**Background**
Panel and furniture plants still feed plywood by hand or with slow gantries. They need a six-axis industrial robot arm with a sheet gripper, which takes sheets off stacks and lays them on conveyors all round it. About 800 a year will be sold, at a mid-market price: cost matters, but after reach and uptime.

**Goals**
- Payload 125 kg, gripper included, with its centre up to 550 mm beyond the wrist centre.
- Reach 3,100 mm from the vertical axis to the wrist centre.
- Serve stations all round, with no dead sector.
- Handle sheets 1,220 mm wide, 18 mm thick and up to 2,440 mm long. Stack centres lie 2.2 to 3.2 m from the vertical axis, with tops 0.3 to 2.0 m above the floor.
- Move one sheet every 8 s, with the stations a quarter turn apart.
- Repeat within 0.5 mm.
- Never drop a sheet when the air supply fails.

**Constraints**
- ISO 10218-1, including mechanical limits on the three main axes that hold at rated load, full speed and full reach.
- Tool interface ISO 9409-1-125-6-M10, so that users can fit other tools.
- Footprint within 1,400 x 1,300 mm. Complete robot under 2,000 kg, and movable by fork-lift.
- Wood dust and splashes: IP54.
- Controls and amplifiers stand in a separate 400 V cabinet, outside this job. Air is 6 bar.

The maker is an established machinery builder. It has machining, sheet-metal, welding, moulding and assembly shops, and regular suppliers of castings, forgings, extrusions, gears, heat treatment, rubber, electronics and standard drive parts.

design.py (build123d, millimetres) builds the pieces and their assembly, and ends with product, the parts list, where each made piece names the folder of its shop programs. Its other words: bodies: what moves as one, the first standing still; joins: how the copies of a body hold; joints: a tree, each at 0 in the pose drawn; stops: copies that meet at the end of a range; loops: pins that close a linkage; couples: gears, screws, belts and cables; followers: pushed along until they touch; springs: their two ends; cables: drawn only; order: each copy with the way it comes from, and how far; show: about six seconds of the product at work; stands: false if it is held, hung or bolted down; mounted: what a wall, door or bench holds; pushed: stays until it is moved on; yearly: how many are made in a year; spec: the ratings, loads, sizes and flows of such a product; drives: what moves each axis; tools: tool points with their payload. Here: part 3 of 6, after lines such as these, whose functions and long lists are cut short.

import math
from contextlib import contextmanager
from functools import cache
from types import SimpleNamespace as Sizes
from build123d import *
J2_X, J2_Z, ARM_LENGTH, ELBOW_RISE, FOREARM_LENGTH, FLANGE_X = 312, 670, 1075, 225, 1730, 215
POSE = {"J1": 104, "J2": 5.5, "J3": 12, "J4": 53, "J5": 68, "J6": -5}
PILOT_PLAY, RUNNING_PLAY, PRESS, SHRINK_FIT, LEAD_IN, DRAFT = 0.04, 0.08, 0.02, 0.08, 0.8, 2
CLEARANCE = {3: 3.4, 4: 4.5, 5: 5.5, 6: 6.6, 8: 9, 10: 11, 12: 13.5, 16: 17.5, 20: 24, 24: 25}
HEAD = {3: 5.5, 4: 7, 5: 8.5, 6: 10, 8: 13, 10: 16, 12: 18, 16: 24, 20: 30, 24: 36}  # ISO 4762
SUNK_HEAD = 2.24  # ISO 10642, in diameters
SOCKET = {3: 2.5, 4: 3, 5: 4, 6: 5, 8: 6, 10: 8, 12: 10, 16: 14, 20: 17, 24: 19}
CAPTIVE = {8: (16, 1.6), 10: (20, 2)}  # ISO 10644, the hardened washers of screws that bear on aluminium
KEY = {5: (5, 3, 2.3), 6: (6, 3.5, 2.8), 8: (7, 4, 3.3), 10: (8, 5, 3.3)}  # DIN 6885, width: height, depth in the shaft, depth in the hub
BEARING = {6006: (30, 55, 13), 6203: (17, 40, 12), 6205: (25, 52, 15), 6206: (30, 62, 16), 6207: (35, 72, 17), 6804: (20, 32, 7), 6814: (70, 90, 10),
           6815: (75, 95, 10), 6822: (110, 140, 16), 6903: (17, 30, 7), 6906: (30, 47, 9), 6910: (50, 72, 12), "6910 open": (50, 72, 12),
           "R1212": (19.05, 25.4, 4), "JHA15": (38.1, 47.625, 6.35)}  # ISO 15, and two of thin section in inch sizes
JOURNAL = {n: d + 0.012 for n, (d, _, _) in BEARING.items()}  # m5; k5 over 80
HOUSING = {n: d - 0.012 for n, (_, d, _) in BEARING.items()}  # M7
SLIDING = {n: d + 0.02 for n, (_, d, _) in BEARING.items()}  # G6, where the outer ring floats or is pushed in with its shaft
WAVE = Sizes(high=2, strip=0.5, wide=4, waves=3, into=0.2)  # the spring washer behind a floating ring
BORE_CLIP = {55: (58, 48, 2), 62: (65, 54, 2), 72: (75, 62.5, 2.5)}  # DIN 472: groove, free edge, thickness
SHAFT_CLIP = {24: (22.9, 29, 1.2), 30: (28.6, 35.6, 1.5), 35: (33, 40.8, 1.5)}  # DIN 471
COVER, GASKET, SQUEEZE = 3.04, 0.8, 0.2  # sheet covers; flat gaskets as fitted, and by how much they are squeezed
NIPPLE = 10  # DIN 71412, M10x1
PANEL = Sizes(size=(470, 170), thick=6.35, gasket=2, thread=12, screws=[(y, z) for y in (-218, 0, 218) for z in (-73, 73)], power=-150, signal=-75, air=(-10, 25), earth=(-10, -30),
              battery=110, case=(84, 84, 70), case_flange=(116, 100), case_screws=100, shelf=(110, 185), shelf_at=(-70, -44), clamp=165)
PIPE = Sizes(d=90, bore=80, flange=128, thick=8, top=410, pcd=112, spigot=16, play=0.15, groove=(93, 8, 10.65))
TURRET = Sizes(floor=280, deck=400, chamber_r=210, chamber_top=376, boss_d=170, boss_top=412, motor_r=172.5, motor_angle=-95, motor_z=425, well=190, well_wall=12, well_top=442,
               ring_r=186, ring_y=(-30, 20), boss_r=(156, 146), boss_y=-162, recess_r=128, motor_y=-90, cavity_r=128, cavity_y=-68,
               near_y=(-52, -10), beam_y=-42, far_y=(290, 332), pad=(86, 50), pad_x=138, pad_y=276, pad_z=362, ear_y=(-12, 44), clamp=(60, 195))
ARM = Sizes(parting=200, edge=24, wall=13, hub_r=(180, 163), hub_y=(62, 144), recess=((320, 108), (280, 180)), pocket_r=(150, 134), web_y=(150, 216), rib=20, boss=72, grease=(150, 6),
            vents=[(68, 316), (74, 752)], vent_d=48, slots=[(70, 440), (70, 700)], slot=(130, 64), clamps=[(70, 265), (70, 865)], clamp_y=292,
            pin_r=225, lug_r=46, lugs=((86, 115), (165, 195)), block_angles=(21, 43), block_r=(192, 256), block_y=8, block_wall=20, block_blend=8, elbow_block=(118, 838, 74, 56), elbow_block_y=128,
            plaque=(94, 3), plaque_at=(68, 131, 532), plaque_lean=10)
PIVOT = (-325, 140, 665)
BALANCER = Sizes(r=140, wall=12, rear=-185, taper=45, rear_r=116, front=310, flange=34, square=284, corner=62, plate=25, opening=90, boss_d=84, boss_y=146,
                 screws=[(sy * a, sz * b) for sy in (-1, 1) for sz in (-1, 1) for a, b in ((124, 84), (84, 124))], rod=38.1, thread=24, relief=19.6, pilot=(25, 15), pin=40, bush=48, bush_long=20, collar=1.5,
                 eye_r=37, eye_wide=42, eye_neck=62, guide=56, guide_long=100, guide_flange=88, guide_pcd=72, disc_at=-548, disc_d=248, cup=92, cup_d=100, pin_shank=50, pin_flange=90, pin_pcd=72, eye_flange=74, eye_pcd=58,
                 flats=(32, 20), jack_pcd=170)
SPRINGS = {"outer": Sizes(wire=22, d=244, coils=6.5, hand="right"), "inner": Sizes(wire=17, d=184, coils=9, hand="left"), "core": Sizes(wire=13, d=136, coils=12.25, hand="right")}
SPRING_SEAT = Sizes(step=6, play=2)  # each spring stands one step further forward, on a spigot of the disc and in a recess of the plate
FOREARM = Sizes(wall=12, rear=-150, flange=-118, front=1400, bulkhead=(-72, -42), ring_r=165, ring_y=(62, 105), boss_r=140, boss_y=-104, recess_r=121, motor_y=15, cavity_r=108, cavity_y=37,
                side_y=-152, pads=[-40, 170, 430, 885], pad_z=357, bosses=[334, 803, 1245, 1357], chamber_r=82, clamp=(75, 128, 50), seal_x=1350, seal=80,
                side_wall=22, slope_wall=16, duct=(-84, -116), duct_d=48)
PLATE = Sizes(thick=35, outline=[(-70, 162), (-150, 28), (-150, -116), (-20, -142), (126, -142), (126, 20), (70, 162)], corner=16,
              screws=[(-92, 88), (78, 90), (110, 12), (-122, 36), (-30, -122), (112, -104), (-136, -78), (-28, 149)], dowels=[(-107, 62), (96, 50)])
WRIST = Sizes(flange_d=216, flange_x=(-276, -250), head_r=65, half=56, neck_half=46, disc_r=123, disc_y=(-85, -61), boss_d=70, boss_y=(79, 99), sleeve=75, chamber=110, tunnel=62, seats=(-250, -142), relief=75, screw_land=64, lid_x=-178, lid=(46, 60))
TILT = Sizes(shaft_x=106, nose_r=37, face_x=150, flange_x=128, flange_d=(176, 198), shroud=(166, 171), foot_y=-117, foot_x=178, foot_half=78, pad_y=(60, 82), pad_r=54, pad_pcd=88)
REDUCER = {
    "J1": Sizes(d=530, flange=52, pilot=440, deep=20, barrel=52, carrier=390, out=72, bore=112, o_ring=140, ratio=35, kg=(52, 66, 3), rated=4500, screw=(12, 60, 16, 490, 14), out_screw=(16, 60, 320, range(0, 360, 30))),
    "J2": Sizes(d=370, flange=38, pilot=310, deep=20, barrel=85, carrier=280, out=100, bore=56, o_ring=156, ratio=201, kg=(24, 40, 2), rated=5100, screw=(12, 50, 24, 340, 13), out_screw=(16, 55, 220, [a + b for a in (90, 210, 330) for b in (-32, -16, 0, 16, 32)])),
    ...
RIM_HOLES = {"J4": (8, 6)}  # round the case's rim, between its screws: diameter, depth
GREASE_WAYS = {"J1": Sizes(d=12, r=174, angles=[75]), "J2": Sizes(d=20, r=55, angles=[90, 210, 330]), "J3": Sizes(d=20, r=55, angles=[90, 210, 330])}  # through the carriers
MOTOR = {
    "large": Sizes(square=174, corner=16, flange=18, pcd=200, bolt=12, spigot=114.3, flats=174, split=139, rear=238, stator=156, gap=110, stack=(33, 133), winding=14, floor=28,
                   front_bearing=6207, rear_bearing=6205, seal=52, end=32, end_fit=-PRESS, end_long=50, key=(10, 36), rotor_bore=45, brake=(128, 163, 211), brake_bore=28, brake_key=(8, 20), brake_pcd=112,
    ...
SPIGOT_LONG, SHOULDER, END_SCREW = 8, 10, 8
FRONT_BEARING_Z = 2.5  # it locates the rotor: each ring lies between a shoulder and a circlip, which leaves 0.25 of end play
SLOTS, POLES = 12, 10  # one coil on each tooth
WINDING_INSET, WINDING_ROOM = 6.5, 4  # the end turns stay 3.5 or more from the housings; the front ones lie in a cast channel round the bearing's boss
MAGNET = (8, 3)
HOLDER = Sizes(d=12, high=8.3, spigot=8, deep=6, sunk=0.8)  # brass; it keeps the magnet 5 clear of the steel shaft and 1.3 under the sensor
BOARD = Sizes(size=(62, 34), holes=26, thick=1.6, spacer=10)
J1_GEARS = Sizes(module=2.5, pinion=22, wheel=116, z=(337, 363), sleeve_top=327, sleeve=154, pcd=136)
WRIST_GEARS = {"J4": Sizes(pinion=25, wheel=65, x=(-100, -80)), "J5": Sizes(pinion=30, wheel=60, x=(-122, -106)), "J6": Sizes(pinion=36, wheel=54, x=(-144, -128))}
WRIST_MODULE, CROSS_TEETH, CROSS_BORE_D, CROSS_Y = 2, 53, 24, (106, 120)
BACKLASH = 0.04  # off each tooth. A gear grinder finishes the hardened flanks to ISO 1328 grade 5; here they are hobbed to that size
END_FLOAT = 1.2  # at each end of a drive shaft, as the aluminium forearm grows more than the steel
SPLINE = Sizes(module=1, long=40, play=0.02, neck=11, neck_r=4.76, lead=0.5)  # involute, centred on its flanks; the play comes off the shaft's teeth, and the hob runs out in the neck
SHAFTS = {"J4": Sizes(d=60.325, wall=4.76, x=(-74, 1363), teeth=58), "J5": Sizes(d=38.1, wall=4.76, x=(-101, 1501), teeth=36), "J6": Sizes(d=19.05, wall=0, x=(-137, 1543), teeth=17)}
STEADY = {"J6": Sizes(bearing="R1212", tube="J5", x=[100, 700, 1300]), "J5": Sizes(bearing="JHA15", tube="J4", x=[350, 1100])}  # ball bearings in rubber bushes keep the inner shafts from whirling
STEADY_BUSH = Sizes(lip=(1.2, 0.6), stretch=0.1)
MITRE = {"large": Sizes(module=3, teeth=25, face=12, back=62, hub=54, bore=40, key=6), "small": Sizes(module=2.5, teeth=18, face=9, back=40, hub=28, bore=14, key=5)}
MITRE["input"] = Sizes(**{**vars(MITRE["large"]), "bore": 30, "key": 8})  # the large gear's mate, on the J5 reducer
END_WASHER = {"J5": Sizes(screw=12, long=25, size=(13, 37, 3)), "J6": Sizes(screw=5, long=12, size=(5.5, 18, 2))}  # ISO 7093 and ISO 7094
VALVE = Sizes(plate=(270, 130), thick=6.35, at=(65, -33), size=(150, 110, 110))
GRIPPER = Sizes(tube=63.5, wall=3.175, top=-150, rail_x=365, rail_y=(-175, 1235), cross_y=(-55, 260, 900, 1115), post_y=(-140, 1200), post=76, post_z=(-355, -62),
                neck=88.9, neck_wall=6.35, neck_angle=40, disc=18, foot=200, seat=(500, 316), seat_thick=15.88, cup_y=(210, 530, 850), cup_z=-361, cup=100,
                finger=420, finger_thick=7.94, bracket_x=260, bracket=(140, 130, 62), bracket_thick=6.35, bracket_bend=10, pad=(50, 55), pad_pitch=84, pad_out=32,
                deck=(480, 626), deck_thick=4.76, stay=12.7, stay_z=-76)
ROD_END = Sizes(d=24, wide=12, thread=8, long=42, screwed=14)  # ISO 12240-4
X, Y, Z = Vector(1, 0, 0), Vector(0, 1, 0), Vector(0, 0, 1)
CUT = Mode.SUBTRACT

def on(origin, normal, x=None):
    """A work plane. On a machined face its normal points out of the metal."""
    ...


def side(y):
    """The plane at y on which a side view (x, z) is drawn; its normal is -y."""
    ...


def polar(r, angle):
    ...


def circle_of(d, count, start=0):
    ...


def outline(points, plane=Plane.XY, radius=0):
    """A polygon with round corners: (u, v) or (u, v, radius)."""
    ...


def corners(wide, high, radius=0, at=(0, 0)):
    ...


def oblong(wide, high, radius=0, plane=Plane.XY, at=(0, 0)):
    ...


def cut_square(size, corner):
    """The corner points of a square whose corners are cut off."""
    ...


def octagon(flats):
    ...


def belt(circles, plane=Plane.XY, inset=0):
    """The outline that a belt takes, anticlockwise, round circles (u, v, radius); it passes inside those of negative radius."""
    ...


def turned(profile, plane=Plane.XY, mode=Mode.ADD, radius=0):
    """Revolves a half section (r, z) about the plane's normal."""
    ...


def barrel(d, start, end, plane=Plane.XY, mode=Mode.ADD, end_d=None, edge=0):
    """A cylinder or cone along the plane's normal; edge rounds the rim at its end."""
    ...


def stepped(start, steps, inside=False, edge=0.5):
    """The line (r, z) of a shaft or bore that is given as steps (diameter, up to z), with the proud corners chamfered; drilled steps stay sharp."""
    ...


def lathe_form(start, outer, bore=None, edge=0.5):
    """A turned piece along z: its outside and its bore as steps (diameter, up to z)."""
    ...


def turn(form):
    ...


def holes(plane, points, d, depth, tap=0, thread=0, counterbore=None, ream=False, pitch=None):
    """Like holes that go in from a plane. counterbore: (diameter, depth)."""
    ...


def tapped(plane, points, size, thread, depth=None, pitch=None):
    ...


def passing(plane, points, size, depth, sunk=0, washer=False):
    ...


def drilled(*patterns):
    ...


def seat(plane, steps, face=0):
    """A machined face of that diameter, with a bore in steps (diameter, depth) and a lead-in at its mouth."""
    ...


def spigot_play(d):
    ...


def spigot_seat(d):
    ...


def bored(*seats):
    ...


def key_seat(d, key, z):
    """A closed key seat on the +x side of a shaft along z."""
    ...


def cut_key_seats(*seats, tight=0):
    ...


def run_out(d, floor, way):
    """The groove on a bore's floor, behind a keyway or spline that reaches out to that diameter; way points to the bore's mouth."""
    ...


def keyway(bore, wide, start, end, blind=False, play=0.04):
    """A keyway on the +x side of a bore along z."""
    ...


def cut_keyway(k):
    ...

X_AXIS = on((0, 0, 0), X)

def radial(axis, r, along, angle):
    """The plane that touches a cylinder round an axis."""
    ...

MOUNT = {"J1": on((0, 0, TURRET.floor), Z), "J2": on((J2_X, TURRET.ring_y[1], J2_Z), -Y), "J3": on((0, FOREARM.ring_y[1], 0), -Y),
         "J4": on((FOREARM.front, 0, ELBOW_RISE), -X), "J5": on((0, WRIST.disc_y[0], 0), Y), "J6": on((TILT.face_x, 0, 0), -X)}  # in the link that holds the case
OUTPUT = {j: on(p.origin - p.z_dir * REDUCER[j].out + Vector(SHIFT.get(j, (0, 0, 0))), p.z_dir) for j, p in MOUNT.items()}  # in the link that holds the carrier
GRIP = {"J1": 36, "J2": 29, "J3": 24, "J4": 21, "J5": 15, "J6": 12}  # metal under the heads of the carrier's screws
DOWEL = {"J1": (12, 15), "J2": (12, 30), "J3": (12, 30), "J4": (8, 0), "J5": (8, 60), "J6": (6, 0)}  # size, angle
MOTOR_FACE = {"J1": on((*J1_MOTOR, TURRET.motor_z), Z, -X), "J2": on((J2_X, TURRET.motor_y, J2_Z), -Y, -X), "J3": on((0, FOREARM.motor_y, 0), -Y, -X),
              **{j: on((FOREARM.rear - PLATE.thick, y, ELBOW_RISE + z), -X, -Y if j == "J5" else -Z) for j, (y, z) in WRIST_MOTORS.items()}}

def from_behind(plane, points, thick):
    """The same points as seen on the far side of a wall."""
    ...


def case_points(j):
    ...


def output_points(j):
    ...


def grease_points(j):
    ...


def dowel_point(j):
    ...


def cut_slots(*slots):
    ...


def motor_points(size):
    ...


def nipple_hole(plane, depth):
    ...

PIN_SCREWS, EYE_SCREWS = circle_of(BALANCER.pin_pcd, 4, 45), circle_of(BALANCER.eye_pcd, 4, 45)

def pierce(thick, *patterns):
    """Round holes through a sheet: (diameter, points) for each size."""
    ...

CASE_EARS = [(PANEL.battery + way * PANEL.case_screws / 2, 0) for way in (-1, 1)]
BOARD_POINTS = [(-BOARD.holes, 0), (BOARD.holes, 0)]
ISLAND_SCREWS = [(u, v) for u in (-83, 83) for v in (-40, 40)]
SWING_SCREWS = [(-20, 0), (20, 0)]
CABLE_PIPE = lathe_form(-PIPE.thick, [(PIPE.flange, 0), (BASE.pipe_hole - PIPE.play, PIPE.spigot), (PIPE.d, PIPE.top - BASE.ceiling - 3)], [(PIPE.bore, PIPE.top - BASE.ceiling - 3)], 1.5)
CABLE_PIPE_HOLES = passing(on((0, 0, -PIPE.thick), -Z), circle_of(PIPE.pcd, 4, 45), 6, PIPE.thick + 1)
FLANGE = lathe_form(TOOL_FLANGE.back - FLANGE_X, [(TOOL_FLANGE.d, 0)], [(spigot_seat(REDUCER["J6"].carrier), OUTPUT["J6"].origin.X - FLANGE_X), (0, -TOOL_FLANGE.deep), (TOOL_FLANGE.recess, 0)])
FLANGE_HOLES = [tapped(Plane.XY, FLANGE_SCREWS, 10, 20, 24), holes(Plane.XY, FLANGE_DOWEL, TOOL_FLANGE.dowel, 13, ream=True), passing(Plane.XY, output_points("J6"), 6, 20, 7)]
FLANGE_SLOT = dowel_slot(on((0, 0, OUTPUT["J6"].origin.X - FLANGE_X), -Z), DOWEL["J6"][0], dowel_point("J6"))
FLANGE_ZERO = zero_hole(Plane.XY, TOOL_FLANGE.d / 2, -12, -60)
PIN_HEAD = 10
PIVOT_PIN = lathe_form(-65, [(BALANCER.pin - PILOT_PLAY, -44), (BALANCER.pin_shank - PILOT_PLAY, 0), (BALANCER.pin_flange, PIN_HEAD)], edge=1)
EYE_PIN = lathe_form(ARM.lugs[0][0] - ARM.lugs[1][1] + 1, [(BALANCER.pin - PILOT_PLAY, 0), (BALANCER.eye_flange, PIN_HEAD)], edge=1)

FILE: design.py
PIN_HOLES = {name: passing(Plane.XY.offset(PIN_HEAD), points, 6, PIN_HEAD + 1, 4) for name, points in (("Pivot pin", PIN_SCREWS), ("Eye pin", EYE_SCREWS))}
PIN_GREASE_WAY = [nipple_hole(Plane.XY.offset(PIN_HEAD), 68), holes(on((BALANCER.pin / 2, 0, -55), X), [(0, 0)], 4, BALANCER.pin / 2)]
BUSH = lathe_form(-BALANCER.bush_long, [(BALANCER.bush + 0.06, 0), (BALANCER.bush + 10, BALANCER.collar)], [(BALANCER.pin + 0.12, BALANCER.collar)], 0.4)  # the bore closes by 0.06 as it is pressed in
ROD_GUIDE = lathe_form(-BALANCER.guide_long + 8, [(BALANCER.guide - PILOT_PLAY, 0), (BALANCER.guide_flange, 8)], [(BALANCER.rod + RUNNING_PLAY, 8)])
GUIDE_SCREWS = circle_of(BALANCER.guide_pcd, 4, 45)
ROD_GUIDE_HOLES = passing(Plane.XY.offset(8), GUIDE_SCREWS, 6, 9, 4)
ROD_ENDS = (BALANCER.disc_at + BALANCER.cup, -BALANCER.eye_neck)  # its shoulders, from the eye's pin
DISC_HUB = 22
ROD_THREADS = [(ROD_ENDS[0] - 50, ROD_ENDS[0] - DISC_HUB), (ROD_ENDS[1] + 6, ROD_ENDS[1] + 36)]
ROD_RELIEFS = [(ROD_THREADS[0][1], ROD_THREADS[0][1] + 6), (ROD_ENDS[1], ROD_THREADS[1][0])]
ROD = lathe_form(ROD_THREADS[0][0], [(BALANCER.thread, ROD_RELIEFS[0][0]), (BALANCER.relief, ROD_RELIEFS[0][1]), (BALANCER.thread, ROD_ENDS[0] - BALANCER.pilot[1]), (BALANCER.pilot[0] - PILOT_PLAY, ROD_ENDS[0]),
                                     (BALANCER.rod, ROD_ENDS[1]), (BALANCER.relief, ROD_RELIEFS[1][1]), (BALANCER.thread, ROD_THREADS[1][1])], edge=2)
ROD_FLATS = [on((way * BALANCER.flats[0] / 2, 0, ROD_ENDS[0] + BALANCER.flats[1]), X * way, Z) for way in (-1, 1)]  # for a spanner; they never reach the guide
EYE_LOCK = tapped(on((14 - BALANCER.eye_neck, -BALANCER.eye_wide / 2, 0), -Y), [(0, 0)], 6, 12)
EYE_BORE = seat(side(-BALANCER.eye_wide / 2), [(BALANCER.bush, BALANCER.eye_wide)])
EYE_THREAD = tapped(on((-BALANCER.eye_neck, 0, 0), -X), [(0, 0)], BALANCER.thread, 47, 48)
FRONT_PLATE = Sizes(pilot=2 * (BALANCER.r - BALANCER.wall) + 4 - 0.1, high=5)
SPRING_Z = {name: k * SPRING_SEAT.step for k, name in enumerate(SPRINGS)}
SPRING_RECESSES = stepped(-FRONT_PLATE.high, [*((s.d + SPRING_SEAT.play, SPRING_Z[name]) for name, s in SPRINGS.items()), (BALANCER.guide, BALANCER.plate)], True)
SPRING_SPIGOTS = stepped(-1, [(BALANCER.disc_d, 0), *((s.d - 2 * s.wire - SPRING_SEAT.play, SPRING_Z[name] + SPRING_SEAT.step) for name, s in SPRINGS.items()), (BALANCER.cup_d, BALANCER.cup)])[2:]
FRONT_PLATE_HOLES = [passing(Plane.XY.offset(BALANCER.plate), BALANCER.screws, 12, BALANCER.plate + 1), tapped(Plane.XY.offset(BALANCER.plate), GUIDE_SCREWS, 6, 16)]


def make_cable_pipe():
    with BuildPart() as pipe:
        turn(CABLE_PIPE)
        turned([(r, z) for r, ends in ((PIPE.groove[0] / 2, PIPE.groove[1:]), (PIPE.d, PIPE.groove[:0:-1])) for z in ends], mode=CUT)
        drilled(CABLE_PIPE_HOLES)
    return pipe.part


def make_tool_flange():
    with BuildPart() as flange:
        turn(FLANGE)
        drilled(*FLANGE_HOLES, FLANGE_ZERO)
        cut_slots(FLANGE_SLOT)
    return flange.part


def make_pivot_pin():
    with BuildPart() as pin:
        turn(PIVOT_PIN)
        drilled(PIN_HOLES["Pivot pin"], *PIN_GREASE_WAY)
    return pin.part


def make_eye_pin():
    with BuildPart() as pin:
        turn(EYE_PIN)
        drilled(PIN_HOLES["Eye pin"], *PIN_GREASE_WAY)
    return pin.part


def make_bush():
    with BuildPart() as bush:
        turn(BUSH)
    return bush.part


def make_rod_guide():
    with BuildPart() as guide:
        turn(ROD_GUIDE)
        drilled(ROD_GUIDE_HOLES)
    return guide.part


def make_balancer_rod():
    with BuildPart() as rod:
        turn(ROD)
        for flat in ROD_FLATS:
            extrude(oblong(BALANCER.flats[1], BALANCER.rod, 0, flat), BALANCER.rod / 2, mode=CUT)
    return rod.part


def eye_outline():
    b = BALANCER
    return belt([(0, 0, b.eye_r), (5 - b.eye_neck, 19, 5), (5 - b.eye_neck, -19, 5)], Plane.XZ)


def make_rod_eye():
    with BuildPart() as eye:
        extrude(eye_outline(), BALANCER.eye_wide / 2, both=True)
        bored(EYE_BORE)
        drilled(EYE_THREAD)
        drilled(EYE_LOCK)
    return eye.part


def front_plate_body(start, end):
    b = BALANCER
    extrude(outline(cut_square(b.square - 2 * start * math.tan(math.radians(1.2)), b.corner - 14), Plane.XY.offset(start), 20), end - start, taper=1.2)


def make_balancer_plate():
    b, f = BALANCER, FRONT_PLATE
    with BuildPart() as plate:
        front_plate_body(0, b.plate)
        turned([(0, 0), (0, -f.high), (f.pilot / 2 - 0.5, -f.high), (f.pilot / 2, 0.5 - f.high), (f.pilot / 2, 0)])
        bore_out(SPRING_RECESSES)
        drilled(*FRONT_PLATE_HOLES)
    return plate.part


DISC_BACK = [(0, BALANCER.cup - DISC_HUB - 2), (BALANCER.cup_d / 2 - 18, BALANCER.cup - DISC_HUB - 2, 5), (BALANCER.cup_d / 2 - 14, -6, 5), (BALANCER.jack_pcd / 2 - 8, -18),
             (BALANCER.disc_d / 2 - 11, -18), (BALANCER.disc_d / 2, -6)]  # as cast
DISC_BORE = [(BALANCER.pilot[0] / 2, DISC_BACK[0][1]), *stepped(0, [(BALANCER.pilot[0], BALANCER.cup)], True)[2:]]
DISC_NUT_SEAT = 46


def make_spring_disc():
    with BuildPart() as disc:
        turned([*DISC_BACK, *SPRING_SPIGOTS, (0, BALANCER.cup)])
        bore_out(DISC_BORE)
        barrel(DISC_NUT_SEAT, 0, BALANCER.cup - DISC_HUB, mode=CUT)
    return disc.part


ROD_PIN = Vector(J2_X, PIVOT[1], J2_Z) + Vector(-ARM.pin_r, 0, 0).rotate(Axis.Y, POSE["J2"]) - Vector(PIVOT)  # from the balancer's pivot
SPRING_FITTED = BALANCER.front - BALANCER.disc_at - ROD_PIN.length


def spring(s):
    with BuildPart() as coil:
        barrel(s.d, 0, SPRING_FITTED)
        barrel(s.d - 2 * s.wire, 0, SPRING_FITTED, mode=CUT)
    return coil.part


def make_outer_spring():
    return spring(SPRINGS["outer"])


def make_inner_spring():
    return spring(SPRINGS["inner"])


def make_core_spring():
    return spring(SPRINGS["core"])


# ================================================================ Gears and shafts
def gear(form, module, teeth, face, way=None, screws=None, socket=None):
    return Sizes(form=form, module=module, teeth=teeth, face=face, keyway=way, holes=screws, socket=socket)


def tooth_gaps(module, teeth, thinned, z):
    """The gaps between involute teeth of 20 degrees; a tooth stands on +x."""
    pitch, angle = module * teeth / 2, math.radians(20)
    base, root, tip = pitch * math.cos(angle), pitch - 1.25 * module, pitch + module + 0.5

    def flank(r, way):
        roll = math.acos(min(base / r, 1))
        half_tooth = (math.pi * module / 2 - thinned) / (2 * pitch) + math.tan(angle) - angle - math.tan(roll) + roll
        return polar(r, way * (180 / teeth - math.degrees(half_tooth)))

    low = max(base, root)
    with BuildSketch() as gap:
        with BuildLine():
            for way in (-1, 1):
                ThreePointArc(*[flank(r, way) for r in (low, (low + tip) / 2, tip)])
            Polyline(*dict.fromkeys([flank(low, -1), flank(root, -1), flank(root, 1), flank(low, 1)]))
            Line(flank(tip, -1), flank(tip, 1))
        make_face()
    with BuildSketch(Plane.XY.offset(z)) as gaps:
        with PolarLocations(0, teeth, 180 / teeth):
            add(gap.sketch)
    return gaps.sketch


def spline_socket(j, floor, mouth):
    """The splined bore along z that takes an end of a drive shaft."""
    teeth, m = SHAFTS[j].teeth, SPLINE.module
    major = m * (teeth + 2.5)
    return Sizes(teeth=teeth, minor=m * (teeth - 1), major=major, floor=floor, mouth=mouth, groove=run_out(major, floor, math.copysign(1, mouth - floor)))


def spline_section(s):
    gaps = tooth_gaps(SPLINE.module, s.teeth, 0, 0)
    with BuildSketch(Plane.XY.offset(s.mouth)) as section:
        Circle(s.major / 2)
        add(gaps, mode=CUT)
        Circle(s.minor / 2)
    return section.sketch


def flare(s):
    """The cone (r, z) that leads a shaft into its socket."""
    deep = (s.groove.d - s.minor) / 2
    return [(s.minor / 2, s.mouth - math.copysign(deep, s.mouth - s.floor)), (s.groove.d / 2, s.mouth)]


def cut_socket(s):
    barrel(s.groove.d, *s.groove.ends, mode=CUT)
    turned([(0, flare(s)[0][1]), *flare(s), (0, s.mouth)], mode=CUT)
    extrude(spline_section(s), sum(s.groove.ends) / 2 - s.mouth, dir=Z, mode=CUT)


def toothed(g):
    with BuildPart() as wheel:
        turn(g.form)
        extrude(tooth_gaps(g.module, g.teeth, BACKLASH, g.face[0]), g.face[1] - g.face[0], dir=Z, mode=CUT)
        if g.keyway:
            cut_keyway(g.keyway)
        if g.socket:
            cut_socket(g.socket)
        if g.holes:
            drilled(g.holes)
    return wheel.part


def tip_d(teeth, module=WRIST_MODULE):
    return module * (teeth + 2)


def motor_pinion(size, module, teeth, long, wide, hub):
    """It is keyed on the motor's shaft and drawn against its shoulder by one screw."""
    m = MOTOR[size]
    bore = [(m.end, m.end_long + 2), (CLEARANCE[END_SCREW], long)]
    return gear(lathe_form(0, [(hub, long - wide), (tip_d(teeth, module), long)], bore), module, teeth, (long - wide, long), keyway(m.end, m.key[0], 0, bore[0][1], blind=True))


SHOULDER_X = FOREARM.rear - PLATE.thick + SHOULDER

PINIONS = {"J1": motor_pinion("large", J1_GEARS.module, J1_GEARS.pinion, TURRET.motor_z - SHOULDER - J1_GEARS.z[0] + 2, 30, 47),
           **{j: motor_pinion("small", WRIST_MODULE, g.pinion, g.x[1] + 1 - SHOULDER_X, g.x[1] - g.x[0] + 2, 42) for j, g in WRIST_GEARS.items()}}
CENTRE_GEAR = gear(lathe_form(J1_GEARS.sleeve_top - 4, [(J1_GEARS.sleeve + 16, J1_GEARS.z[0]), (tip_d(J1_GEARS.wheel, J1_GEARS.module), J1_GEARS.z[1]), (116, TURRET.chamber_top), (JOURNAL[6822], TURRET.chamber_top + 16)],
                              [(spigot_seat(J1_GEARS.sleeve), J1_GEARS.sleeve_top), (98, TURRET.chamber_top + 16)]),
                   J1_GEARS.module, J1_GEARS.wheel, J1_GEARS.z, screws=passing(Plane.XY.offset(J1_GEARS.z[1]), circle_of(J1_GEARS.pcd, 6), 8, 37, 9))


def drive_wheel(j, start, outer, bore):
    """bore: the steps behind the drive shaft's end, the last of which it stops on."""
    g, s = WRIST_GEARS[j], spline_socket(j, SHAFTS[j].x[0] - END_FLOAT, outer[-1][1])
    return gear(lathe_form(start, outer, [*bore[:-1], (bore[-1], s.floor), (s.minor, s.mouth)]), WRIST_MODULE, g.wheel, g.x, socket=s)


WHEEL_RIM = {j: (tip_d(g.wheel), g.x[1]) for j, g in WRIST_GEARS.items()}
# z is the forearm's x. Each wheel runs in a bearing inside the one before it, and a wave washer in the motor plate loads the stack.
# A lip seal on each ground hub keeps the wheel room's grease from the bearing, the drive tubes and the hollow forearm.
WHEELS = {
    "J4": drive_wheel("J4", -100, [WHEEL_RIM["J4"], (80, -60), (JOURNAL[6815], -50), (74, -37)], [(HOUSING[6910], -79), (63, -77.5), 53]),
    "J5": drive_wheel("J5", -122, [WHEEL_RIM["J5"], (55, -91), (JOURNAL[6910], -79), (48.6, -64)], [(HOUSING[6906], -105), (40, -104), 31]),
    "J6": drive_wheel("J6", -161, [(JOURNAL[6906], -152), (34, -144), WHEEL_RIM["J6"], (35, -114), (JOURNAL[6906], -105)], [(0, -146), 12])}
CROSS_GEAR = gear(lathe_form(CROSS_Y[0] - 3, [(34, CROSS_Y[0]), (tip_d(CROSS_TEETH), CROSS_Y[1])], [(CROSS_BORE_D, CROSS_Y[1])]), WRIST_MODULE, CROSS_TEETH, CROSS_Y, keyway(CROSS_BORE_D, 6, CROSS_Y[0] - 3, CROSS_Y[1]))
SHORT_KEY = {5: (5, 18), 6: (6, 14), 8: (8, 25)}
CROSS_SHAFT = lathe_form(18, [(MITRE["small"].bore + PRESS, MITRE["small"].back), (28, 44), (JOURNAL[6006], 57), (36, 72), (JOURNAL[6006], CROSS_Y[0] - 3), (CROSS_BORE_D - PILOT_PLAY, CROSS_Y[1] + 3.5)])
GEAR_CLIP = Sizes(d=SHAFT_CLIP[CROSS_BORE_D][0], y=(CROSS_Y[1], CROSS_Y[1] + 1.3))
CROSS_SHAFT_KEYS = [key_seat(MITRE["small"].bore, SHORT_KEY[5], 29), key_seat(CROSS_BORE_D, SHORT_KEY[6], CROSS_Y[0] + 5.5)]
SOCKETS = {j: spline_socket(j, SHAFTS[j].x[1] + END_FLOAT - FOREARM_LENGTH, mouth) for j, mouth in (("J5", -262), ("J6", -218))}  # in the wrist
SLEEVE = lathe_form(SOCKETS["J5"].mouth, [(JOURNAL[6910], WRIST.seats[0]), (55, WRIST.seats[1]), (JOURNAL[6910], -130), (48, -MITRE["large"].back), (MITRE["large"].bore + PRESS, -42)],
                    [(SOCKETS["J5"].minor, SOCKETS["J5"].floor), (33, -174), (SLIDING[6804], -167), (25, -49), (SLIDING[6903], -42)])
SLEEVE_KEY = key_seat(MITRE["large"].bore, SHORT_KEY[6], -53)
SPINDLE = lathe_form(SOCKETS["J6"].mouth, [(30, -176), (23, -174), (JOURNAL[6804], -167), (19.4, -50), (JOURNAL[6903], -MITRE["small"].back), (MITRE["small"].bore + PRESS, -18)],
                     [(SOCKETS["J6"].minor, SOCKETS["J6"].floor), (12, -181), (0, -18)])
SPINDLE_KEY = key_seat(MITRE["small"].bore, SHORT_KEY[5], -29)
SPINDLE_SPACER = Sizes(bore=BEARING[6903][0] + 0.1, d=20, long=-MITRE["small"].back - SLEEVE.end)  # takes the mitre gear's thrust from its hub to the front bearing's inner ring
SPACER = lathe_form(OUTPUT["J4"].origin.X + 0.1, [(71.8, SLEEVE.start)], [(65, SLEEVE.start)])
SEAL_SLEEVE = lathe_form(WRIST.boss_y[0], [(WRIST.sleeve, WRIST.boss_y[1] - BEARING[6814][2])], [(JOURNAL[6814] - 2 * PRESS, WRIST.boss_y[1] - BEARING[6814][2])])  # a hard track on the wrist's boss for the gear case's seal
SHAFT_D = {j: s.d - PILOT_PLAY * (j in STEADY) for j, s in SHAFTS.items()}  # ground where they carry bearings; the tubes are cold-drawn to size, EN 10305-1
SHAFT_BORE = {j: s.wall and s.d - 2 * s.wall for j, s in SHAFTS.items()}
SHAFT_FORMS = {j: lathe_form(s.x[0], [(SHAFT_D[j], s.x[1])], edge=SPLINE.lead) for j, s in SHAFTS.items()}
SPLINE_NECKS = {j: [Sizes(d=SPLINE.module * (s.teeth - 2.6), ends=[end + way * (SPLINE.long + v) for v in (0, SPLINE.neck)][::way]) for end, way in zip(s.x, (1, -1))] for j, s in SHAFTS.items()}


def drive_shaft(j):
    """One length of tube or bar, with a spline hobbed on each end."""
    s = SHAFTS[j]
    with BuildPart() as shaft:
        turn(SHAFT_FORMS[j])
        if SHAFT_BORE[j]:
            barrel(SHAFT_BORE[j], *s.x, mode=CUT)
        for end, way, neck in zip(s.x, (Z, -Z), SPLINE_NECKS[j]):
            turned(corners(s.d, SPLINE.neck + 2 * SPLINE.neck_r, SPLINE.neck_r, ((neck.d + s.d) / 2, sum(neck.ends) / 2)), mode=CUT)
            extrude(tooth_gaps(SPLINE.module, s.teeth, SPLINE.play, end), SPLINE.long, dir=way, mode=CUT)
    return shaft.part


def make_j1_pinion():
    return toothed(PINIONS["J1"])


def make_j4_pinion():
    return toothed(PINIONS["J4"])


def make_j5_pinion():
    return toothed(PINIONS["J5"])


def make_j6_pinion():
    return toothed(PINIONS["J6"])


def make_j4_wheel():
    return toothed(WHEELS["J4"])


def make_j5_wheel():
    return toothed(WHEELS["J5"])


def make_j6_wheel():
    return toothed(WHEELS["J6"])


def make_j4_drive_shaft():
    return drive_shaft("J4")


def make_j5_drive_shaft():
    return drive_shaft("J5")


def make_j6_drive_shaft():
    return drive_shaft("J6")


def make_centre_gear():
    return toothed(CENTRE_GEAR)


def make_cross_gear():
    return toothed(CROSS_GEAR)


def make_cross_shaft():
    with BuildPart() as shaft:
        turn(CROSS_SHAFT)
        turned([(r, y) for r, ends in ((GEAR_CLIP.d / 2, GEAR_CLIP.y), (CROSS_BORE_D, GEAR_CLIP.y[::-1])) for y in ends], mode=CUT)
        cut_key_seats(*CROSS_SHAFT_KEYS)
    return shaft.part


def make_mitre_sleeve():
    with BuildPart() as sleeve:
        turn(SLEEVE)
        cut_key_seats(SLEEVE_KEY)
        cut_socket(SOCKETS["J5"])
    return sleeve.part


def make_mitre_spindle():
    with BuildPart() as spindle:
        turn(SPINDLE)
        cut_key_seats(SPINDLE_KEY)
        cut_socket(SOCKETS["J6"])
    return spindle.part


def make_spindle_spacer():
    return make_ring(SPINDLE_SPACER.bore, SPINDLE_SPACER.d, SPINDLE_SPACER.long)


def make_bearing_spacer():
    with BuildPart() as spacer:
        turn(SPACER)
    return spacer.part


def make_seal_sleeve():
    with BuildPart() as sleeve:
        turn(SEAL_SLEEVE)
    return sleeve.part


def steady_bush(j):
    """A crowned rubber ring, stretched over a steady bearing whose outer ring it holds between two lips; the tube's bore squeezes it."""
    (_, od, wide), tube, b = BEARING[STEADY[j].bearing], SHAFTS[STEADY[j].tube], STEADY_BUSH
    r, gap, end = od / 2, (tube.d - od) / 2 - tube.wall, wide / 2 + b.lip[0]
    half = [(r + gap / 2, end), (r - b.lip[1], end), (r - b.lip[1], wide / 2), (r - b.stretch, wide / 2)]
    with BuildPart() as bush:
        turned([(r + round(gap / (1 - SQUEEZE), 1) - b.stretch, 0), *half, *((u, -z) for u, z in half[::-1])])
    return bush.part


def make_j5_steady_bush():
    return steady_bush("J5")


def make_j6_steady_bush():
    return steady_bush("J6")


# ================================================================ Servo motors
def motor_plan(size):
    """What follows from a motor's sizes: bores, shaft and holes."""
    m = MOTOR[size]
    (front_d, front_od, front_w), (_, rear_od, rear_w) = BEARING[m.front_bearing], BEARING[m.rear_bearing]
    brake_d, brake_from, wall = m.brake
    front_z, rear_z, tie = FRONT_BEARING_Z, wall + 1, circle_of(2 * m.tie[2], 4, 22.5)
    rear, tip, tail = Plane.XY.offset(m.rear), -SHOULDER - m.end_long, m.rear - HOLDER.sunk
    boss, rim, low = m.gap / 2 + 2 - WINDING_ROOM, m.stator / 2 - WINDING_INSET + WINDING_ROOM, m.stack[0] - m.winding - WINDING_ROOM
    return Sizes(
        front_z=front_z, rear_z=rear_z, groove=(m.spigot - 3, -5.5, -2.85), channel=[(boss, low, 4), (rim, low, 4), (rim, m.stack[0]), (boss, m.stack[0])],
        bore_clip=Sizes(d=BORE_CLIP[front_od][0], ends=(front_z + front_w, front_z + front_w + BORE_CLIP[front_od][2] + 0.15)),
        shaft_clip=Sizes(d=SHAFT_CLIP[front_d][0], ends=(front_z - SHAFT_CLIP[front_d][2] - 0.1, front_z)),
        front_bore=stepped(-SPIGOT_LONG, [(m.seal, -0.7), (m.seal - 5, front_z - 1), (front_od - 8, front_z), (HOUSING[m.front_bearing], m.floor), (m.stator - 5, m.stack[0]), (m.stator - SHRINK_FIT, m.split)], True),
        rear_bore=stepped(m.split - 5, [(m.stator - 6, brake_from - 4), (brake_d + 6, wall), (SLIDING[m.rear_bearing], rear_z + rear_w + WAVE.high), (rear_od - 8, m.rear - 3), (42, m.rear)], True),
        shaft=lathe_form(tip, [(m.end + m.end_fit, -SHOULDER), (JOURNAL[m.front_bearing], front_z + front_w), (front_d + 7, m.floor - 1), (m.rotor_bore + 7, m.stack[0] - 2), (m.rotor_bore + 2 * PRESS, m.stack[1] + 2),
                               (m.rotor_bore - 3, brake_from - 2), (m.brake_bore, rear_z), (JOURNAL[m.rear_bearing], rear_z + rear_w), (14, tail)],
                         [(0, tail - HOLDER.deep), (HOLDER.spigot, tail)]),
        keys=[key_seat(m.end, m.key, -SHOULDER - m.end_long / 2), key_seat(m.brake_bore, m.brake_key, wall - 16)],
        end_thread=tapped(on((0, 0, tip), -Z), [(0, 0)], END_SCREW, 19),
        mounting=passing(Plane.XY.offset(m.flange), motor_points(size), m.bolt, m.flange + 1),
        stator_lock=tapped(on((-m.flats / 2, 0, sum(m.stack) / 2), -X), [(0, 0)], 6, 15, 16),
        tie_threads=tapped(Plane.XY.offset(m.split), tie, m.tie[0], 14), tie_holes=passing(rear, tie, m.tie[0], m.rear - m.split + 1, m.rear - m.split - 18),
        cap_threads=tapped(rear, circle_of(2 * m.cap_r, 4, 67.5), 4, 11), board_threads=tapped(rear, [(0, u) for u, _ in BOARD_POINTS], 3, 6),
        brake_threads=tapped(on((0, 0, wall), -Z), circle_of(m.brake_pcd, 3, 60), 5, 14),
        wire_hole=holes(rear, [(m.wire_r, 0)], 10, 15),
        power=tapped(on((m.flats / 2 + 2, 0, m.socket_z), X), [(0, 0)], m.socket, 11, m.flats / 2 - brake_d / 2 + 1, pitch=1.5),
        signal=tapped(on((m.flats / 2 + 2, 0, m.rear - 12), X), [(0, 0)], 12, 11, m.flats / 2 + 2 - m.wire_r, pitch=1))


PLAN = {size: motor_plan(size) for size in MOTOR}
MOTOR_DRAFT = 1.1


def stator_housing_body(m, stock=0):
    """Square flange and eight-sided barrel, drafted from the flange's face."""
    extrude(outline(cut_square(m.square, m.corner), Plane.XY, 4), m.flange, taper=MOTOR_DRAFT)
    extrude(outline(octagon(m.flats - 1), Plane.XY.offset(m.flange), 8), m.split + stock - m.flange, taper=MOTOR_DRAFT)


def brake_housing_body(m, stock=0):
    """Eight-sided barrel, drafted from its rear face, with a rib for the two sockets."""
    extrude(outline(octagon(m.flats), on((0, 0, m.rear), -Z), 8), m.rear - m.split + stock, taper=MOTOR_DRAFT)
    extrude(oblong(24, m.socket + 16, 0, on((0, 0, m.rear), -Z), (m.flats / 2 - 7, 0)), m.rear - m.split + stock, taper=MOTOR_DRAFT)


def bore_out(line):
    turned([(0, line[0][1]), *line, (0, line[-1][1])], mode=CUT)


def stator_housing(size):
    m, p = MOTOR[size], PLAN[size]
    root, z0, z1 = p.groove
    r = m.spigot / 2
    with BuildPart() as housing:
        stator_housing_body(m)
        turned([(0, -SPIGOT_LONG), (r - 0.5, -SPIGOT_LONG), (r, 0.5 - SPIGOT_LONG), (r, z0), (root / 2, z0), (root / 2, z1), (r, z1), (r, 0), (0, 0)])
        bore_out(p.front_bore)
        turned(p.channel, mode=CUT)
        barrel(p.bore_clip.d, *p.bore_clip.ends, mode=CUT)
        drilled(p.mounting, p.tie_threads, p.stator_lock)
    return housing.part


def brake_housing(size):
    m, p = MOTOR[size], PLAN[size]
    r = (m.stator - SHRINK_FIT - spigot_play(m.stator)) / 2
    with BuildPart() as housing:
        brake_housing_body(m)
        split(bisect_by=p.power.plane, keep=Keep.BOTTOM)
        turned([(0, m.split - 5), (r - 0.5, m.split - 5), (r, m.split - 4.5), (r, m.split), (0, m.split)])
        bore_out(p.rear_bore)
        drilled(p.tie_holes, p.cap_threads, p.board_threads, p.brake_threads, p.wire_hole, p.power)
        drilled(p.signal)
    return housing.part


def motor_shaft(size):
    p = PLAN[size]
    with BuildPart() as shaft:
        turn(p.shaft)
        turned([(r, z) for r, ends in ((p.shaft_clip.d / 2, p.shaft_clip.ends), (p.shaft_clip.d, p.shaft_clip.ends[::-1])) for z in ends], mode=CUT)
        cut_key_seats(*p.keys)
        drilled(p.end_thread)
    return shaft.part


CAP_WALL = 2.5


def cap_body(size, inset):
    """The encoder cap's outside, or with an inset its room: an eight-sided lid with a round crown and four screw wells."""
    m = MOTOR[size]
    high, crown, crown_d = m.cap
    with BuildPart() as body:
        extrude(outline(octagon(m.flats - 2 * inset), Plane.XY, 9 - inset), high - inset, taper=DRAFT)
        fillet(body.faces().sort_by(Axis.Z)[-1].edges(), 3.5 - inset)
        barrel(crown_d - 2 * inset, high - inset, crown - inset, end_d=crown_d - 6 - 2 * inset, edge=4 - inset)
        for at in PLAN[size].cap_threads.points:
            barrel(9 + 1.6 * inset, CAP_WALL - inset, high + 1, on((*at, 0), Z), CUT, 10.4 + 1.6 * inset)
    return body.part


def encoder_cap(size):
    with BuildPart() as cap:
        add(cap_body(size, 0))
        add(cap_body(size, CAP_WALL), mode=CUT)
        pierce(CAP_WALL, (CLEARANCE[4], PLAN[size].cap_threads.points))
    return cap.part


def make_large_stator_housing():
    return stator_housing("large")


def make_small_stator_housing():
    return stator_housing("small")


def make_large_brake_housing():
    return brake_housing("large")


def make_small_brake_housing():
    return brake_housing("small")


def make_large_motor_shaft():
    return motor_shaft("large")


def make_small_motor_shaft():
    return motor_shaft("small")


MAGNET_HOLDER = lathe_form(0.5 - HOLDER.deep, [(HOLDER.spigot + PRESS, 0), (HOLDER.d, HOLDER.high)], [(0, HOLDER.high - MAGNET[1]), (MAGNET[0] + 0.1, HOLDER.high)])


def make_magnet_holder():
    with BuildPart() as holder:
        turn(MAGNET_HOLDER)
    return holder.part


def make_large_encoder_cap():
    return encoder_cap("large")


def make_small_encoder_cap():
    return encoder_cap("small")


# ================================================================ Bought parts
def hexagon(flats, start, end, mode=Mode.ADD):
    extrude(outline(circle_of(flats / math.cos(math.pi / 6), 6), Plane.XY.offset(start)), end - start, dir=Z, mode=mode)


def make_screw(size, long):
    with BuildPart() as screw:
        turn(lathe_form(-long, [(size, 0), (HEAD[size], size)], edge=size / 20))
        hexagon(SOCKET[size], 0.45 * size, size, CUT)
    return screw.part


def make_countersunk_screw(size, long):
    r, head, tip = size / 2, SUNK_HEAD * size / 2, size / 10
    with BuildPart() as screw:
        turned([(0, -long), (r - tip, -long), (r, tip - long), (r, r - head), (head, 0), (0, 0)])
        hexagon(SOCKET[size] - 1, -0.44 * size, 0, CUT)
    return screw.part


def make_washer_screw(size, long):
    d, thick = CAPTIVE[size]
    with BuildPart() as screw:
        with Locations((0, 0, thick)):
            add(make_screw(size, long))
        barrel(d, 0, thick)
    return screw.part


def make_set_screw(size, long):
    with BuildPart() as screw:
        turn(lathe_form(-long, [(size, 0)], edge=size / 15))
        hexagon(size / 2, -0.4 * size, 0, CUT)
    return screw.part


def make_ring(bore, d, long):
    with BuildPart() as ring:
        barrel(d, 0, long)
        barrel(bore, 0, long, mode=CUT)
    return ring.part


def make_nut(size, flats, high):
    with BuildPart() as nut:
        hexagon(flats, 0, high)
        barrel(size, 0, high, mode=CUT)
    return nut.part


def make_dowel(d):
    with BuildPart() as pin:
        turn(lathe_form(0, [(d, 2 * d)], edge=d / 10))
    return pin.part


def make_key(wide, long):
    with BuildPart() as key:
        with BuildSketch(on((0, 0, 0), X, Z)):
            SlotOverall(long, wide)
        extrude(amount=KEY[wide][0])
    return key.part


def make_bearing(number, ring):
    d, od, wide = BEARING[number]
    r, h, gap = d / 2 + 0.16 * (od - d), 0.17 * (od - d), 0.03 * (ring == "outer")
    race = [(r + gap, 0), (r + gap, 0.25 * wide - gap), (r + h + gap, 0.4 * wide - gap), (r + h + gap, 0.6 * wide + gap), (r + gap, 0.75 * wide + gap), (r + gap, wide)]
    with BuildPart() as part:
        turned(race + stepped(0, [(od if gap else d, wide)], not gap, 0.3)[::-1])
    return part.part


def make_wave_washer(d, turns=1):
    """For a bore of that diameter; its crests stand a little into the ring and the shoulder that they press on."""
    w, thick, sections = WAVE, turns * WAVE.strip, []
    for phase in range(0, 361, 45):
        z = w.high / 2 + polar((w.high - thick) / 2 + w.into, phase)[0]
        sections.append(oblong(w.wide, thick, 0, Plane.XZ.rotated((0, 0, phase / w.waves)), ((d - w.wide - 0.5) / 2, z)))
    with BuildPart() as wave:
        loft(sections, ruled=True)
    with BuildPart() as washer:
        with PolarLocations(0, w.waves):
            add(wave.part)
    return washer.part


def make_seal(d, od, wide):
    r, h = d / 2, (od - d) / 2
    shell = [(0.93, 0), (1, 0.1), (1, 0.9), (0.93, 1), (0.72, 1), (0.72, 0.28)]
    lip = [(0.3, 0.28), (0.3, 0.95), (0.23, 0.95), (0, 0.72), (0.2, 0.28), (0.22, 0)]
    with BuildPart() as seal:
        turned([(r + a * h, b * wide) for a, b in shell] + [(r + a * wide, b * wide) for a, b in lip])
    return seal.part


def make_o_ring(bore, cord=2):
    with BuildPart() as ring:
        Torus((bore + cord) / 2, cord / 2)
    return ring.part


def make_circlip(size):
    groove, edge, thick = BORE_CLIP[size]
    with BuildPart() as clip:
        barrel(groove, 0, thick)
        barrel(edge, 0, thick, mode=CUT)
        extrude(oblong(20, 14, at=(size / 2, 0)), thick, mode=CUT)
    return clip.part


def make_shaft_circlip(size):
    groove, edge, thick = SHAFT_CLIP[size]
    with BuildPart() as clip:
        barrel(edge, 0, thick)
        barrel(groove, 0, thick, mode=CUT)
        extrude(oblong(10, 3, at=(-size / 2, 0)), thick, mode=CUT)
    return clip.part


def make_magnet():
    with BuildPart() as magnet:
        barrel(MAGNET[0], 0, MAGNET[1])
    return magnet.part


def main_bearings(r, gap):
    """The line between a reducer's carrier and its case: two angular-contact races, with the pin ring between them."""
    a, rib = r.carrier / 2 + gap, r.carrier / 28
    return [(a, r.deep), (a, r.deep - 6), (a - rib, r.deep - 6 - rib), (a - rib, 12 + rib - r.barrel), (a, 12 - r.barrel), (a, -r.barrel)]


def make_reducer_case(j):
    r = REDUCER[j]
    p = r.pilot / 2
    front = [(p, -r.barrel), (p, -r.flange)] if r.barrel > r.flange else []
    with BuildPart() as case:
        turned([*main_bearings(r, 0.05), *front, (r.d / 2 - 1, -r.flange), (r.d / 2, 1 - r.flange), (r.d / 2, 0), (p, 0), (p, 3), (p - 1.5, 3), (p - 1.5, 5.7), (p, 5.7), (p, r.deep - 1), (p - 1, r.deep)])
        drilled(passing(*from_behind(Plane.XY, case_points(j), r.flange), r.screw[0], r.flange, r.screw[4]))
        if j in RIM_HOLES:
            drilled(*(holes(radial(Plane.XY, r.d / 2, -r.flange / 2, angle), [(0, 0)], *RIM_HOLES[j]) for angle in range(0, 360, 360 // r.screw[2])))
    return case.part


def input_journal(r, gap):
    """The line between a reducer's input gear and its carrier."""
    a = r.bore / 2 + gap
    return [(a, r.deep), (a, -4 + gap), (a + 4, -4 + gap), (a + 4, -16 - gap), (a, -16 - gap)]


def carrier_threads(j):
    size, long, _, _ = REDUCER[j].out_screw
    return tapped(*from_behind(Plane.XY, output_points(j), REDUCER[j].out), size, long - GRIP[j] + 3)


def make_reducer_carrier(j):
    r = REDUCER[j]
    with BuildPart() as carrier:
        turned([*main_bearings(r, 0), (r.carrier / 2, 0.5 - r.out), (r.carrier / 2 - 0.5, -r.out), (r.bore / 2 + 0.05, -r.out), *input_journal(r, 0.05)[::-1]])
        turned([(u, v) for u, v, _ in corners(2.7, 3, at=(r.o_ring / 2 + 1, -r.out))], mode=CUT)  # O-ring groove
        drilled(carrier_threads(j), holes(*from_behind(Plane.XY, [dowel_point(j)], r.out), DOWEL[j][0], DOWEL[j][0] + 1))
        if j in GREASE_WAYS:
            drilled(holes(Plane.XY.offset(r.deep), grease_points(j), GREASE_WAYS[j].d, r.deep + r.out))
    return carrier.part


SLEEVE_THREADS = tapped(Plane.XY.offset(J1_GEARS.sleeve_top - TURRET.floor), circle_of(J1_GEARS.pcd, 6), 8, 16)
MITRE_NOSE = {"J5": ("input", -WRIST.disc_y[0]), "J6": ("small", TILT.face_x - TILT.shaft_x)}  # its mitre gear, and how far off the apex lies
NOSE_LONG = {"J5": 30, "J6": 22}  # a little less than the gear's
INPUT_KEYS = {j: key_seat(MITRE[k].bore, SHORT_KEY[MITRE[k].key], far - MITRE[k].back + NOSE_LONG[j] / 2) for j, (k, far) in MITRE_NOSE.items()}
NOSE_THREADS = {j: tapped(Plane.XY.offset(far - MITRE[k].back + NOSE_LONG[j]), [(0, 0)], END_WASHER[j].screw, END_WASHER[j].long) for j, (k, far) in MITRE_NOSE.items()}


def make_reducer_input(j):
    r = REDUCER[j]
    journal = input_journal(r, 0)[1:][::-1]
    with BuildPart() as shaft:
        if j == "J1":
            top = J1_GEARS.sleeve_top - TURRET.floor
            turned([(49, -16), *journal, (r.bore / 2, r.deep + 4), (J1_GEARS.sleeve / 2, r.deep + 4), (J1_GEARS.sleeve / 2, top), (49, top)])
            drilled(SLEEVE_THREADS)
        elif j == "J4":
            hub, floor = FOREARM.seal / 2, FOREARM.front - SHAFTS[j].x[1] - END_FLOAT
            s = spline_socket(j, floor, floor + 36)
            turned([(24, -16), *journal, (r.bore / 2, r.deep + 4), (hub, r.deep + 4), (hub, s.mouth - 3), (hub - 1.5, s.mouth), (24, s.mouth)])
            cut_socket(s)
        elif j in MITRE_NOSE:
            g, far = MITRE[MITRE_NOSE[j][0]], MITRE_NOSE[j][1]
            nose, shoulder = (g.bore + PRESS) / 2, far - g.back
            tip = shoulder + NOSE_LONG[j]
            turned([(0, -16), *journal, (r.bore / 2, shoulder), (nose, shoulder), (nose, tip - 0.5), (nose - 0.5, tip), (0, tip)])
            drilled(NOSE_THREADS[j])
            cut_key_seats(INPUT_KEYS[j], tight=PRESS)
        else:
            m = MOTOR["large"]
            mouth = (MOTOR_FACE[j].origin - MOUNT[j].origin).length - SHOULDER - 1
            turned([(0, -16), *journal, (r.bore / 2, mouth), (m.end / 2 + 1, mouth), ((m.end + PRESS) / 2, mouth - 1), ((m.end + PRESS) / 2, mouth - m.end_long), (0, mouth - m.end_long)])
            cut_keyway(keyway(m.end, m.key[0], mouth - m.end_long, mouth))
    return shaft.part


def mitre_root(g):
    """The root of a mitre gear's teeth (r, z) at their outer end, and the scale of their inner end."""
    r, slope = g.module * g.teeth / 2, math.sqrt(0.5)
    return (r - 1.2 * g.module * slope, r + 1.2 * g.module * slope), 1 - g.face * slope / r


def make_mitre_gear(size):
    """The pitch cone's apex is the origin, and the hub points to +z."""
    g = MITRE[size]
    r, slope, (root, inner) = g.module * g.teeth / 2, math.sqrt(0.5), mitre_root(g)
    flank = [(-1.2, 0.92), (-0.5, 0.84), (0, 0.72), (0.5, 0.52), (1, 0.26)]  # height over the pitch cone and half thickness, in modules
    tooth = [(r + h * g.module * slope, way * t * g.module, r - h * g.module * slope) for way in (1, -1) for h, t in [(-1.6, 0.92), *flank][::way]]
    with BuildPart() as one:
        loft([Face(Wire.make_polygon([Vector(p) * k for p in tooth])) for k in (inner + 0.004, 0.996)], ruled=True)
    with BuildPart() as wheel:
        turned([(g.bore / 2, root[1] * inner), (root[0] * inner, root[1] * inner), root, (root[0] - 3, root[1] + 3), (g.hub / 2, root[1] + 3), (g.hub / 2, g.back), (g.bore / 2, g.back)])
        with PolarLocations(0, g.teeth):
            add(one.part)
        cut_keyway(keyway(g.bore, g.key, 0, g.back, play=0))
    return wheel.part

def make_stator(size):
    m = MOTOR[size]
    (z0, z1), out, gap = m.stack, m.stator / 2, m.gap / 2
    turns = out - WINDING_INSET
    with BuildPart() as stator:
        turned([(gap, z0), (gap + 2, z0), (gap + 2, z0 - m.winding, 3), (turns, z0 - m.winding, 3), (turns, z0), (out, z0), (out, z1), (turns, z1), (turns, z1 + m.winding, 3), (gap + 2, z1 + m.winding, 3), (gap + 2, z1), (gap, z1)])
        with Locations((0, 0, (z0 + z1) / 2)):
            with PolarLocations(gap, SLOTS, 180 / SLOTS):
                Box(3, 2.5, z1 - z0, mode=CUT)
            with Locations((-out, 0)):
                Box(7, 6.1, z1 - z0, mode=CUT)  # key slot, behind a tooth
    return stator.part


def make_rotor(size):
    m = MOTOR[size]
    with BuildPart() as rotor:
        turn(lathe_form(m.stack[0] - 2, [(m.gap - 1.6, m.stack[1] + 2)], [(m.rotor_bore, m.stack[1] + 2)]))
        with Locations((0, 0, sum(m.stack) / 2)):
            with PolarLocations(m.gap / 2, POLES):
                Box(8, 2, m.stack[1], mode=CUT)
    return rotor.part


def brake_disc_line(m, gap):
    d, start, end = m.brake
    hub, rim = m.brake_bore / 2 + 8 + 5 * gap, m.brake_pcd / 2 - 8 + 5 * gap
    return [(hub, end - 2), (hub, end - 6 + gap), (rim, end - 6 + gap), (rim, end - 13 - gap), (hub, end - 13 - gap), (hub, end - 29)]


def make_brake_body(size):
    m = MOTOR[size]
    d, start, end = m.brake
    line = brake_disc_line(m, 0.15)
    with BuildPart() as body:
        turned([(line[0][0], end), *line[1:-1], (line[0][0], start), (d / 2, start), (d / 2, end)])
        drilled(passing(on((0, 0, start), -Z), PLAN[size].brake_threads.points, 5, end - start, end - start - 19))
    return body.part


def make_brake_disc(size):
    m = MOTOR[size]
    line = brake_disc_line(m, 0)
    with BuildPart() as disc:
        turned([((m.brake_bore + PRESS) / 2, line[0][1]), *line, ((m.brake_bore + PRESS) / 2, line[-1][1])])
        cut_keyway(keyway(m.brake_bore, m.brake_key[0], line[-1][1], line[0][1]))
    return disc.part


def socket_thread(d):
    return PANEL.thread if d > MOTOR["large"].socket else 9


def make_socket(d):
    """A keyed circular socket: its thread points to -z, its coupling to +z."""
    with BuildPart() as socket:
        turn(lathe_form(-socket_thread(d), [(d, 16)], [(0, 6), (d - 5, 16)]))
        hexagon(d + 5, 0, 4)
    return socket.part


def make_air_inlet():
    with BuildPart() as fitting:
        turn(lathe_form(-PANEL.thread, [(16, 16)], [(8, -2), (6, 6), (8, 16)]))
        hexagon(21, 0, 4)
        barrel(6, 0, 4, mode=CUT)
    return fitting.part


def make_plug(d):
    with BuildPart() as plug:
        turn(lathe_form(4.5, [(d + 8, 20), (d + 3, 34), (d, 42)], [(d, 16), (0, 42)]))
    return plug.part


def make_nipple():
    with BuildPart() as nipple:
        turned([(0, -5.5), (NIPPLE / 2, -5.5), (NIPPLE / 2, 3), (2.4, 6), (3.25, 7.5), (2, 9.5), (0, 9.5)])
        hexagon(11, 0, 3)
    return nipple.part


def make_spacer():
    with BuildPart() as spacer:
        hexagon(5.5, 0, BOARD.spacer)
        barrel(3, -5, 0)
        barrel(3, 2, BOARD.spacer, mode=CUT)
    return spacer.part


CELL = Sizes(d=34.2, long=61.5, at=[(u, v) for u in (-18, 18) for v in (-18, 18)])  # IEC LR20
CAP_SCREWS = [(0, -38), (0, 38)]
BATTERY_THREADS = tapped(Plane.XY.offset(6), CAP_SCREWS, 4, 10)


def make_battery_case():
    p = PANEL
    with BuildPart() as case:
        extrude(oblong(*p.case[:2], 6), -p.case[2] + 10)
        extrude(oblong(*p.case_flange, 6), 6)
        drilled(passing(Plane.XY.offset(6), [(u - p.battery, v) for u, v in CASE_EARS], 5, 6), BATTERY_THREADS)
        for at in CELL.at:
            barrel(CELL.d + 0.4, 6 - CELL.long, 6, on((*at, 0), Z), CUT)
    return case.part


def make_battery_cap():
    with BuildPart() as cap:
        extrude(oblong(PANEL.case[0], PANEL.case[1] + 8, 6), 4)
        pierce(4, (CLEARANCE[4], CAP_SCREWS))
    return cap.part


def make_cell():
    with BuildPart() as cell:
        turn(lathe_form(0, [(CELL.d, CELL.long - 1.5), (9.5, CELL.long)]))
    return cell.part


def make_buffer(d, high):
    with BuildPart() as buffer:
        barrel(d, 0, high, edge=4)
        barrel(8, -16, 0)
    return buffer.part


def make_tube_cap():
    g = GRIPPER
    with BuildPart() as cap:
        extrude(oblong(g.tube, g.tube, 2 * g.wall), 4, taper=20)
        extrude(oblong(g.tube - 2 * g.wall + RUNNING_PLAY, g.tube - 2 * g.wall + RUNNING_PLAY, 2 * g.wall), -8)
        extrude(oblong(g.tube - 4 * g.wall, g.tube - 4 * g.wall, g.wall), -8, mode=CUT)
    return cap.part


def make_valve_island():
    long, wide, high = VALVE.size
    with BuildPart() as island:
        extrude(oblong(long + 32, wide, 4), 8)
        extrude(oblong(long, wide, 3), high * 0.45)
        with Locations((0, 0, high / 2)):
            with GridLocations(1, wide / 5, 1, 5):
                Box(long - 8, wide / 5 - 3, high)
        pierce(8, (CLEARANCE[6], ISLAND_SCREWS))
    return island.part


def make_pressure_switch():
    with BuildPart() as switch:
        extrude(oblong(68, 40, 4), 4)
        extrude(oblong(38, 40, 5), 62)
        barrel(26, 62, 74, edge=2)
        pierce(4, (CLEARANCE[6], [(-26, 0), (26, 0)]))
    return switch.part


def make_suction_cup():
    """The cup on its sprung stem; z = 0 is the shoulder under the rail."""
    g = GRIPPER
    low = g.cup_z - g.top + g.tube
    with BuildPart() as cup:
        turned([(3, g.tube + 26), (8, g.tube + 26), (8, 0), (14, 0), (14, -50), (7, -50), (7, low + 54), (22, low + 54), (24, low + 42), (42, low + 32), (26, low + 20), (g.cup / 2, low + 3), (g.cup / 2, low), (20, low + 10), (3, low + 10)])
    return cup.part


def make_rod_end():
    e = ROD_END
    with BuildPart() as end:
        barrel(e.d, 1.5 - e.wide / 2, e.wide / 2 - 1.5, X_AXIS)
        barrel(e.thread + 5, -e.wide / 2, e.wide / 2, X_AXIS)
        barrel(e.thread, 0, e.long)
        barrel(e.thread + 0.1, -e.wide, e.wide, X_AXIS, CUT)
    return end.part


SWING_THREADS = tapped(on((GRIPPER.post / 2, 0, -GRIPPER.post_z[0]), X), [(u, z) for u, _ in SWING_SCREWS for z in (GRIPPER.top - GRIPPER.tube / 2, GRIPPER.stay_z)], 8, 21)
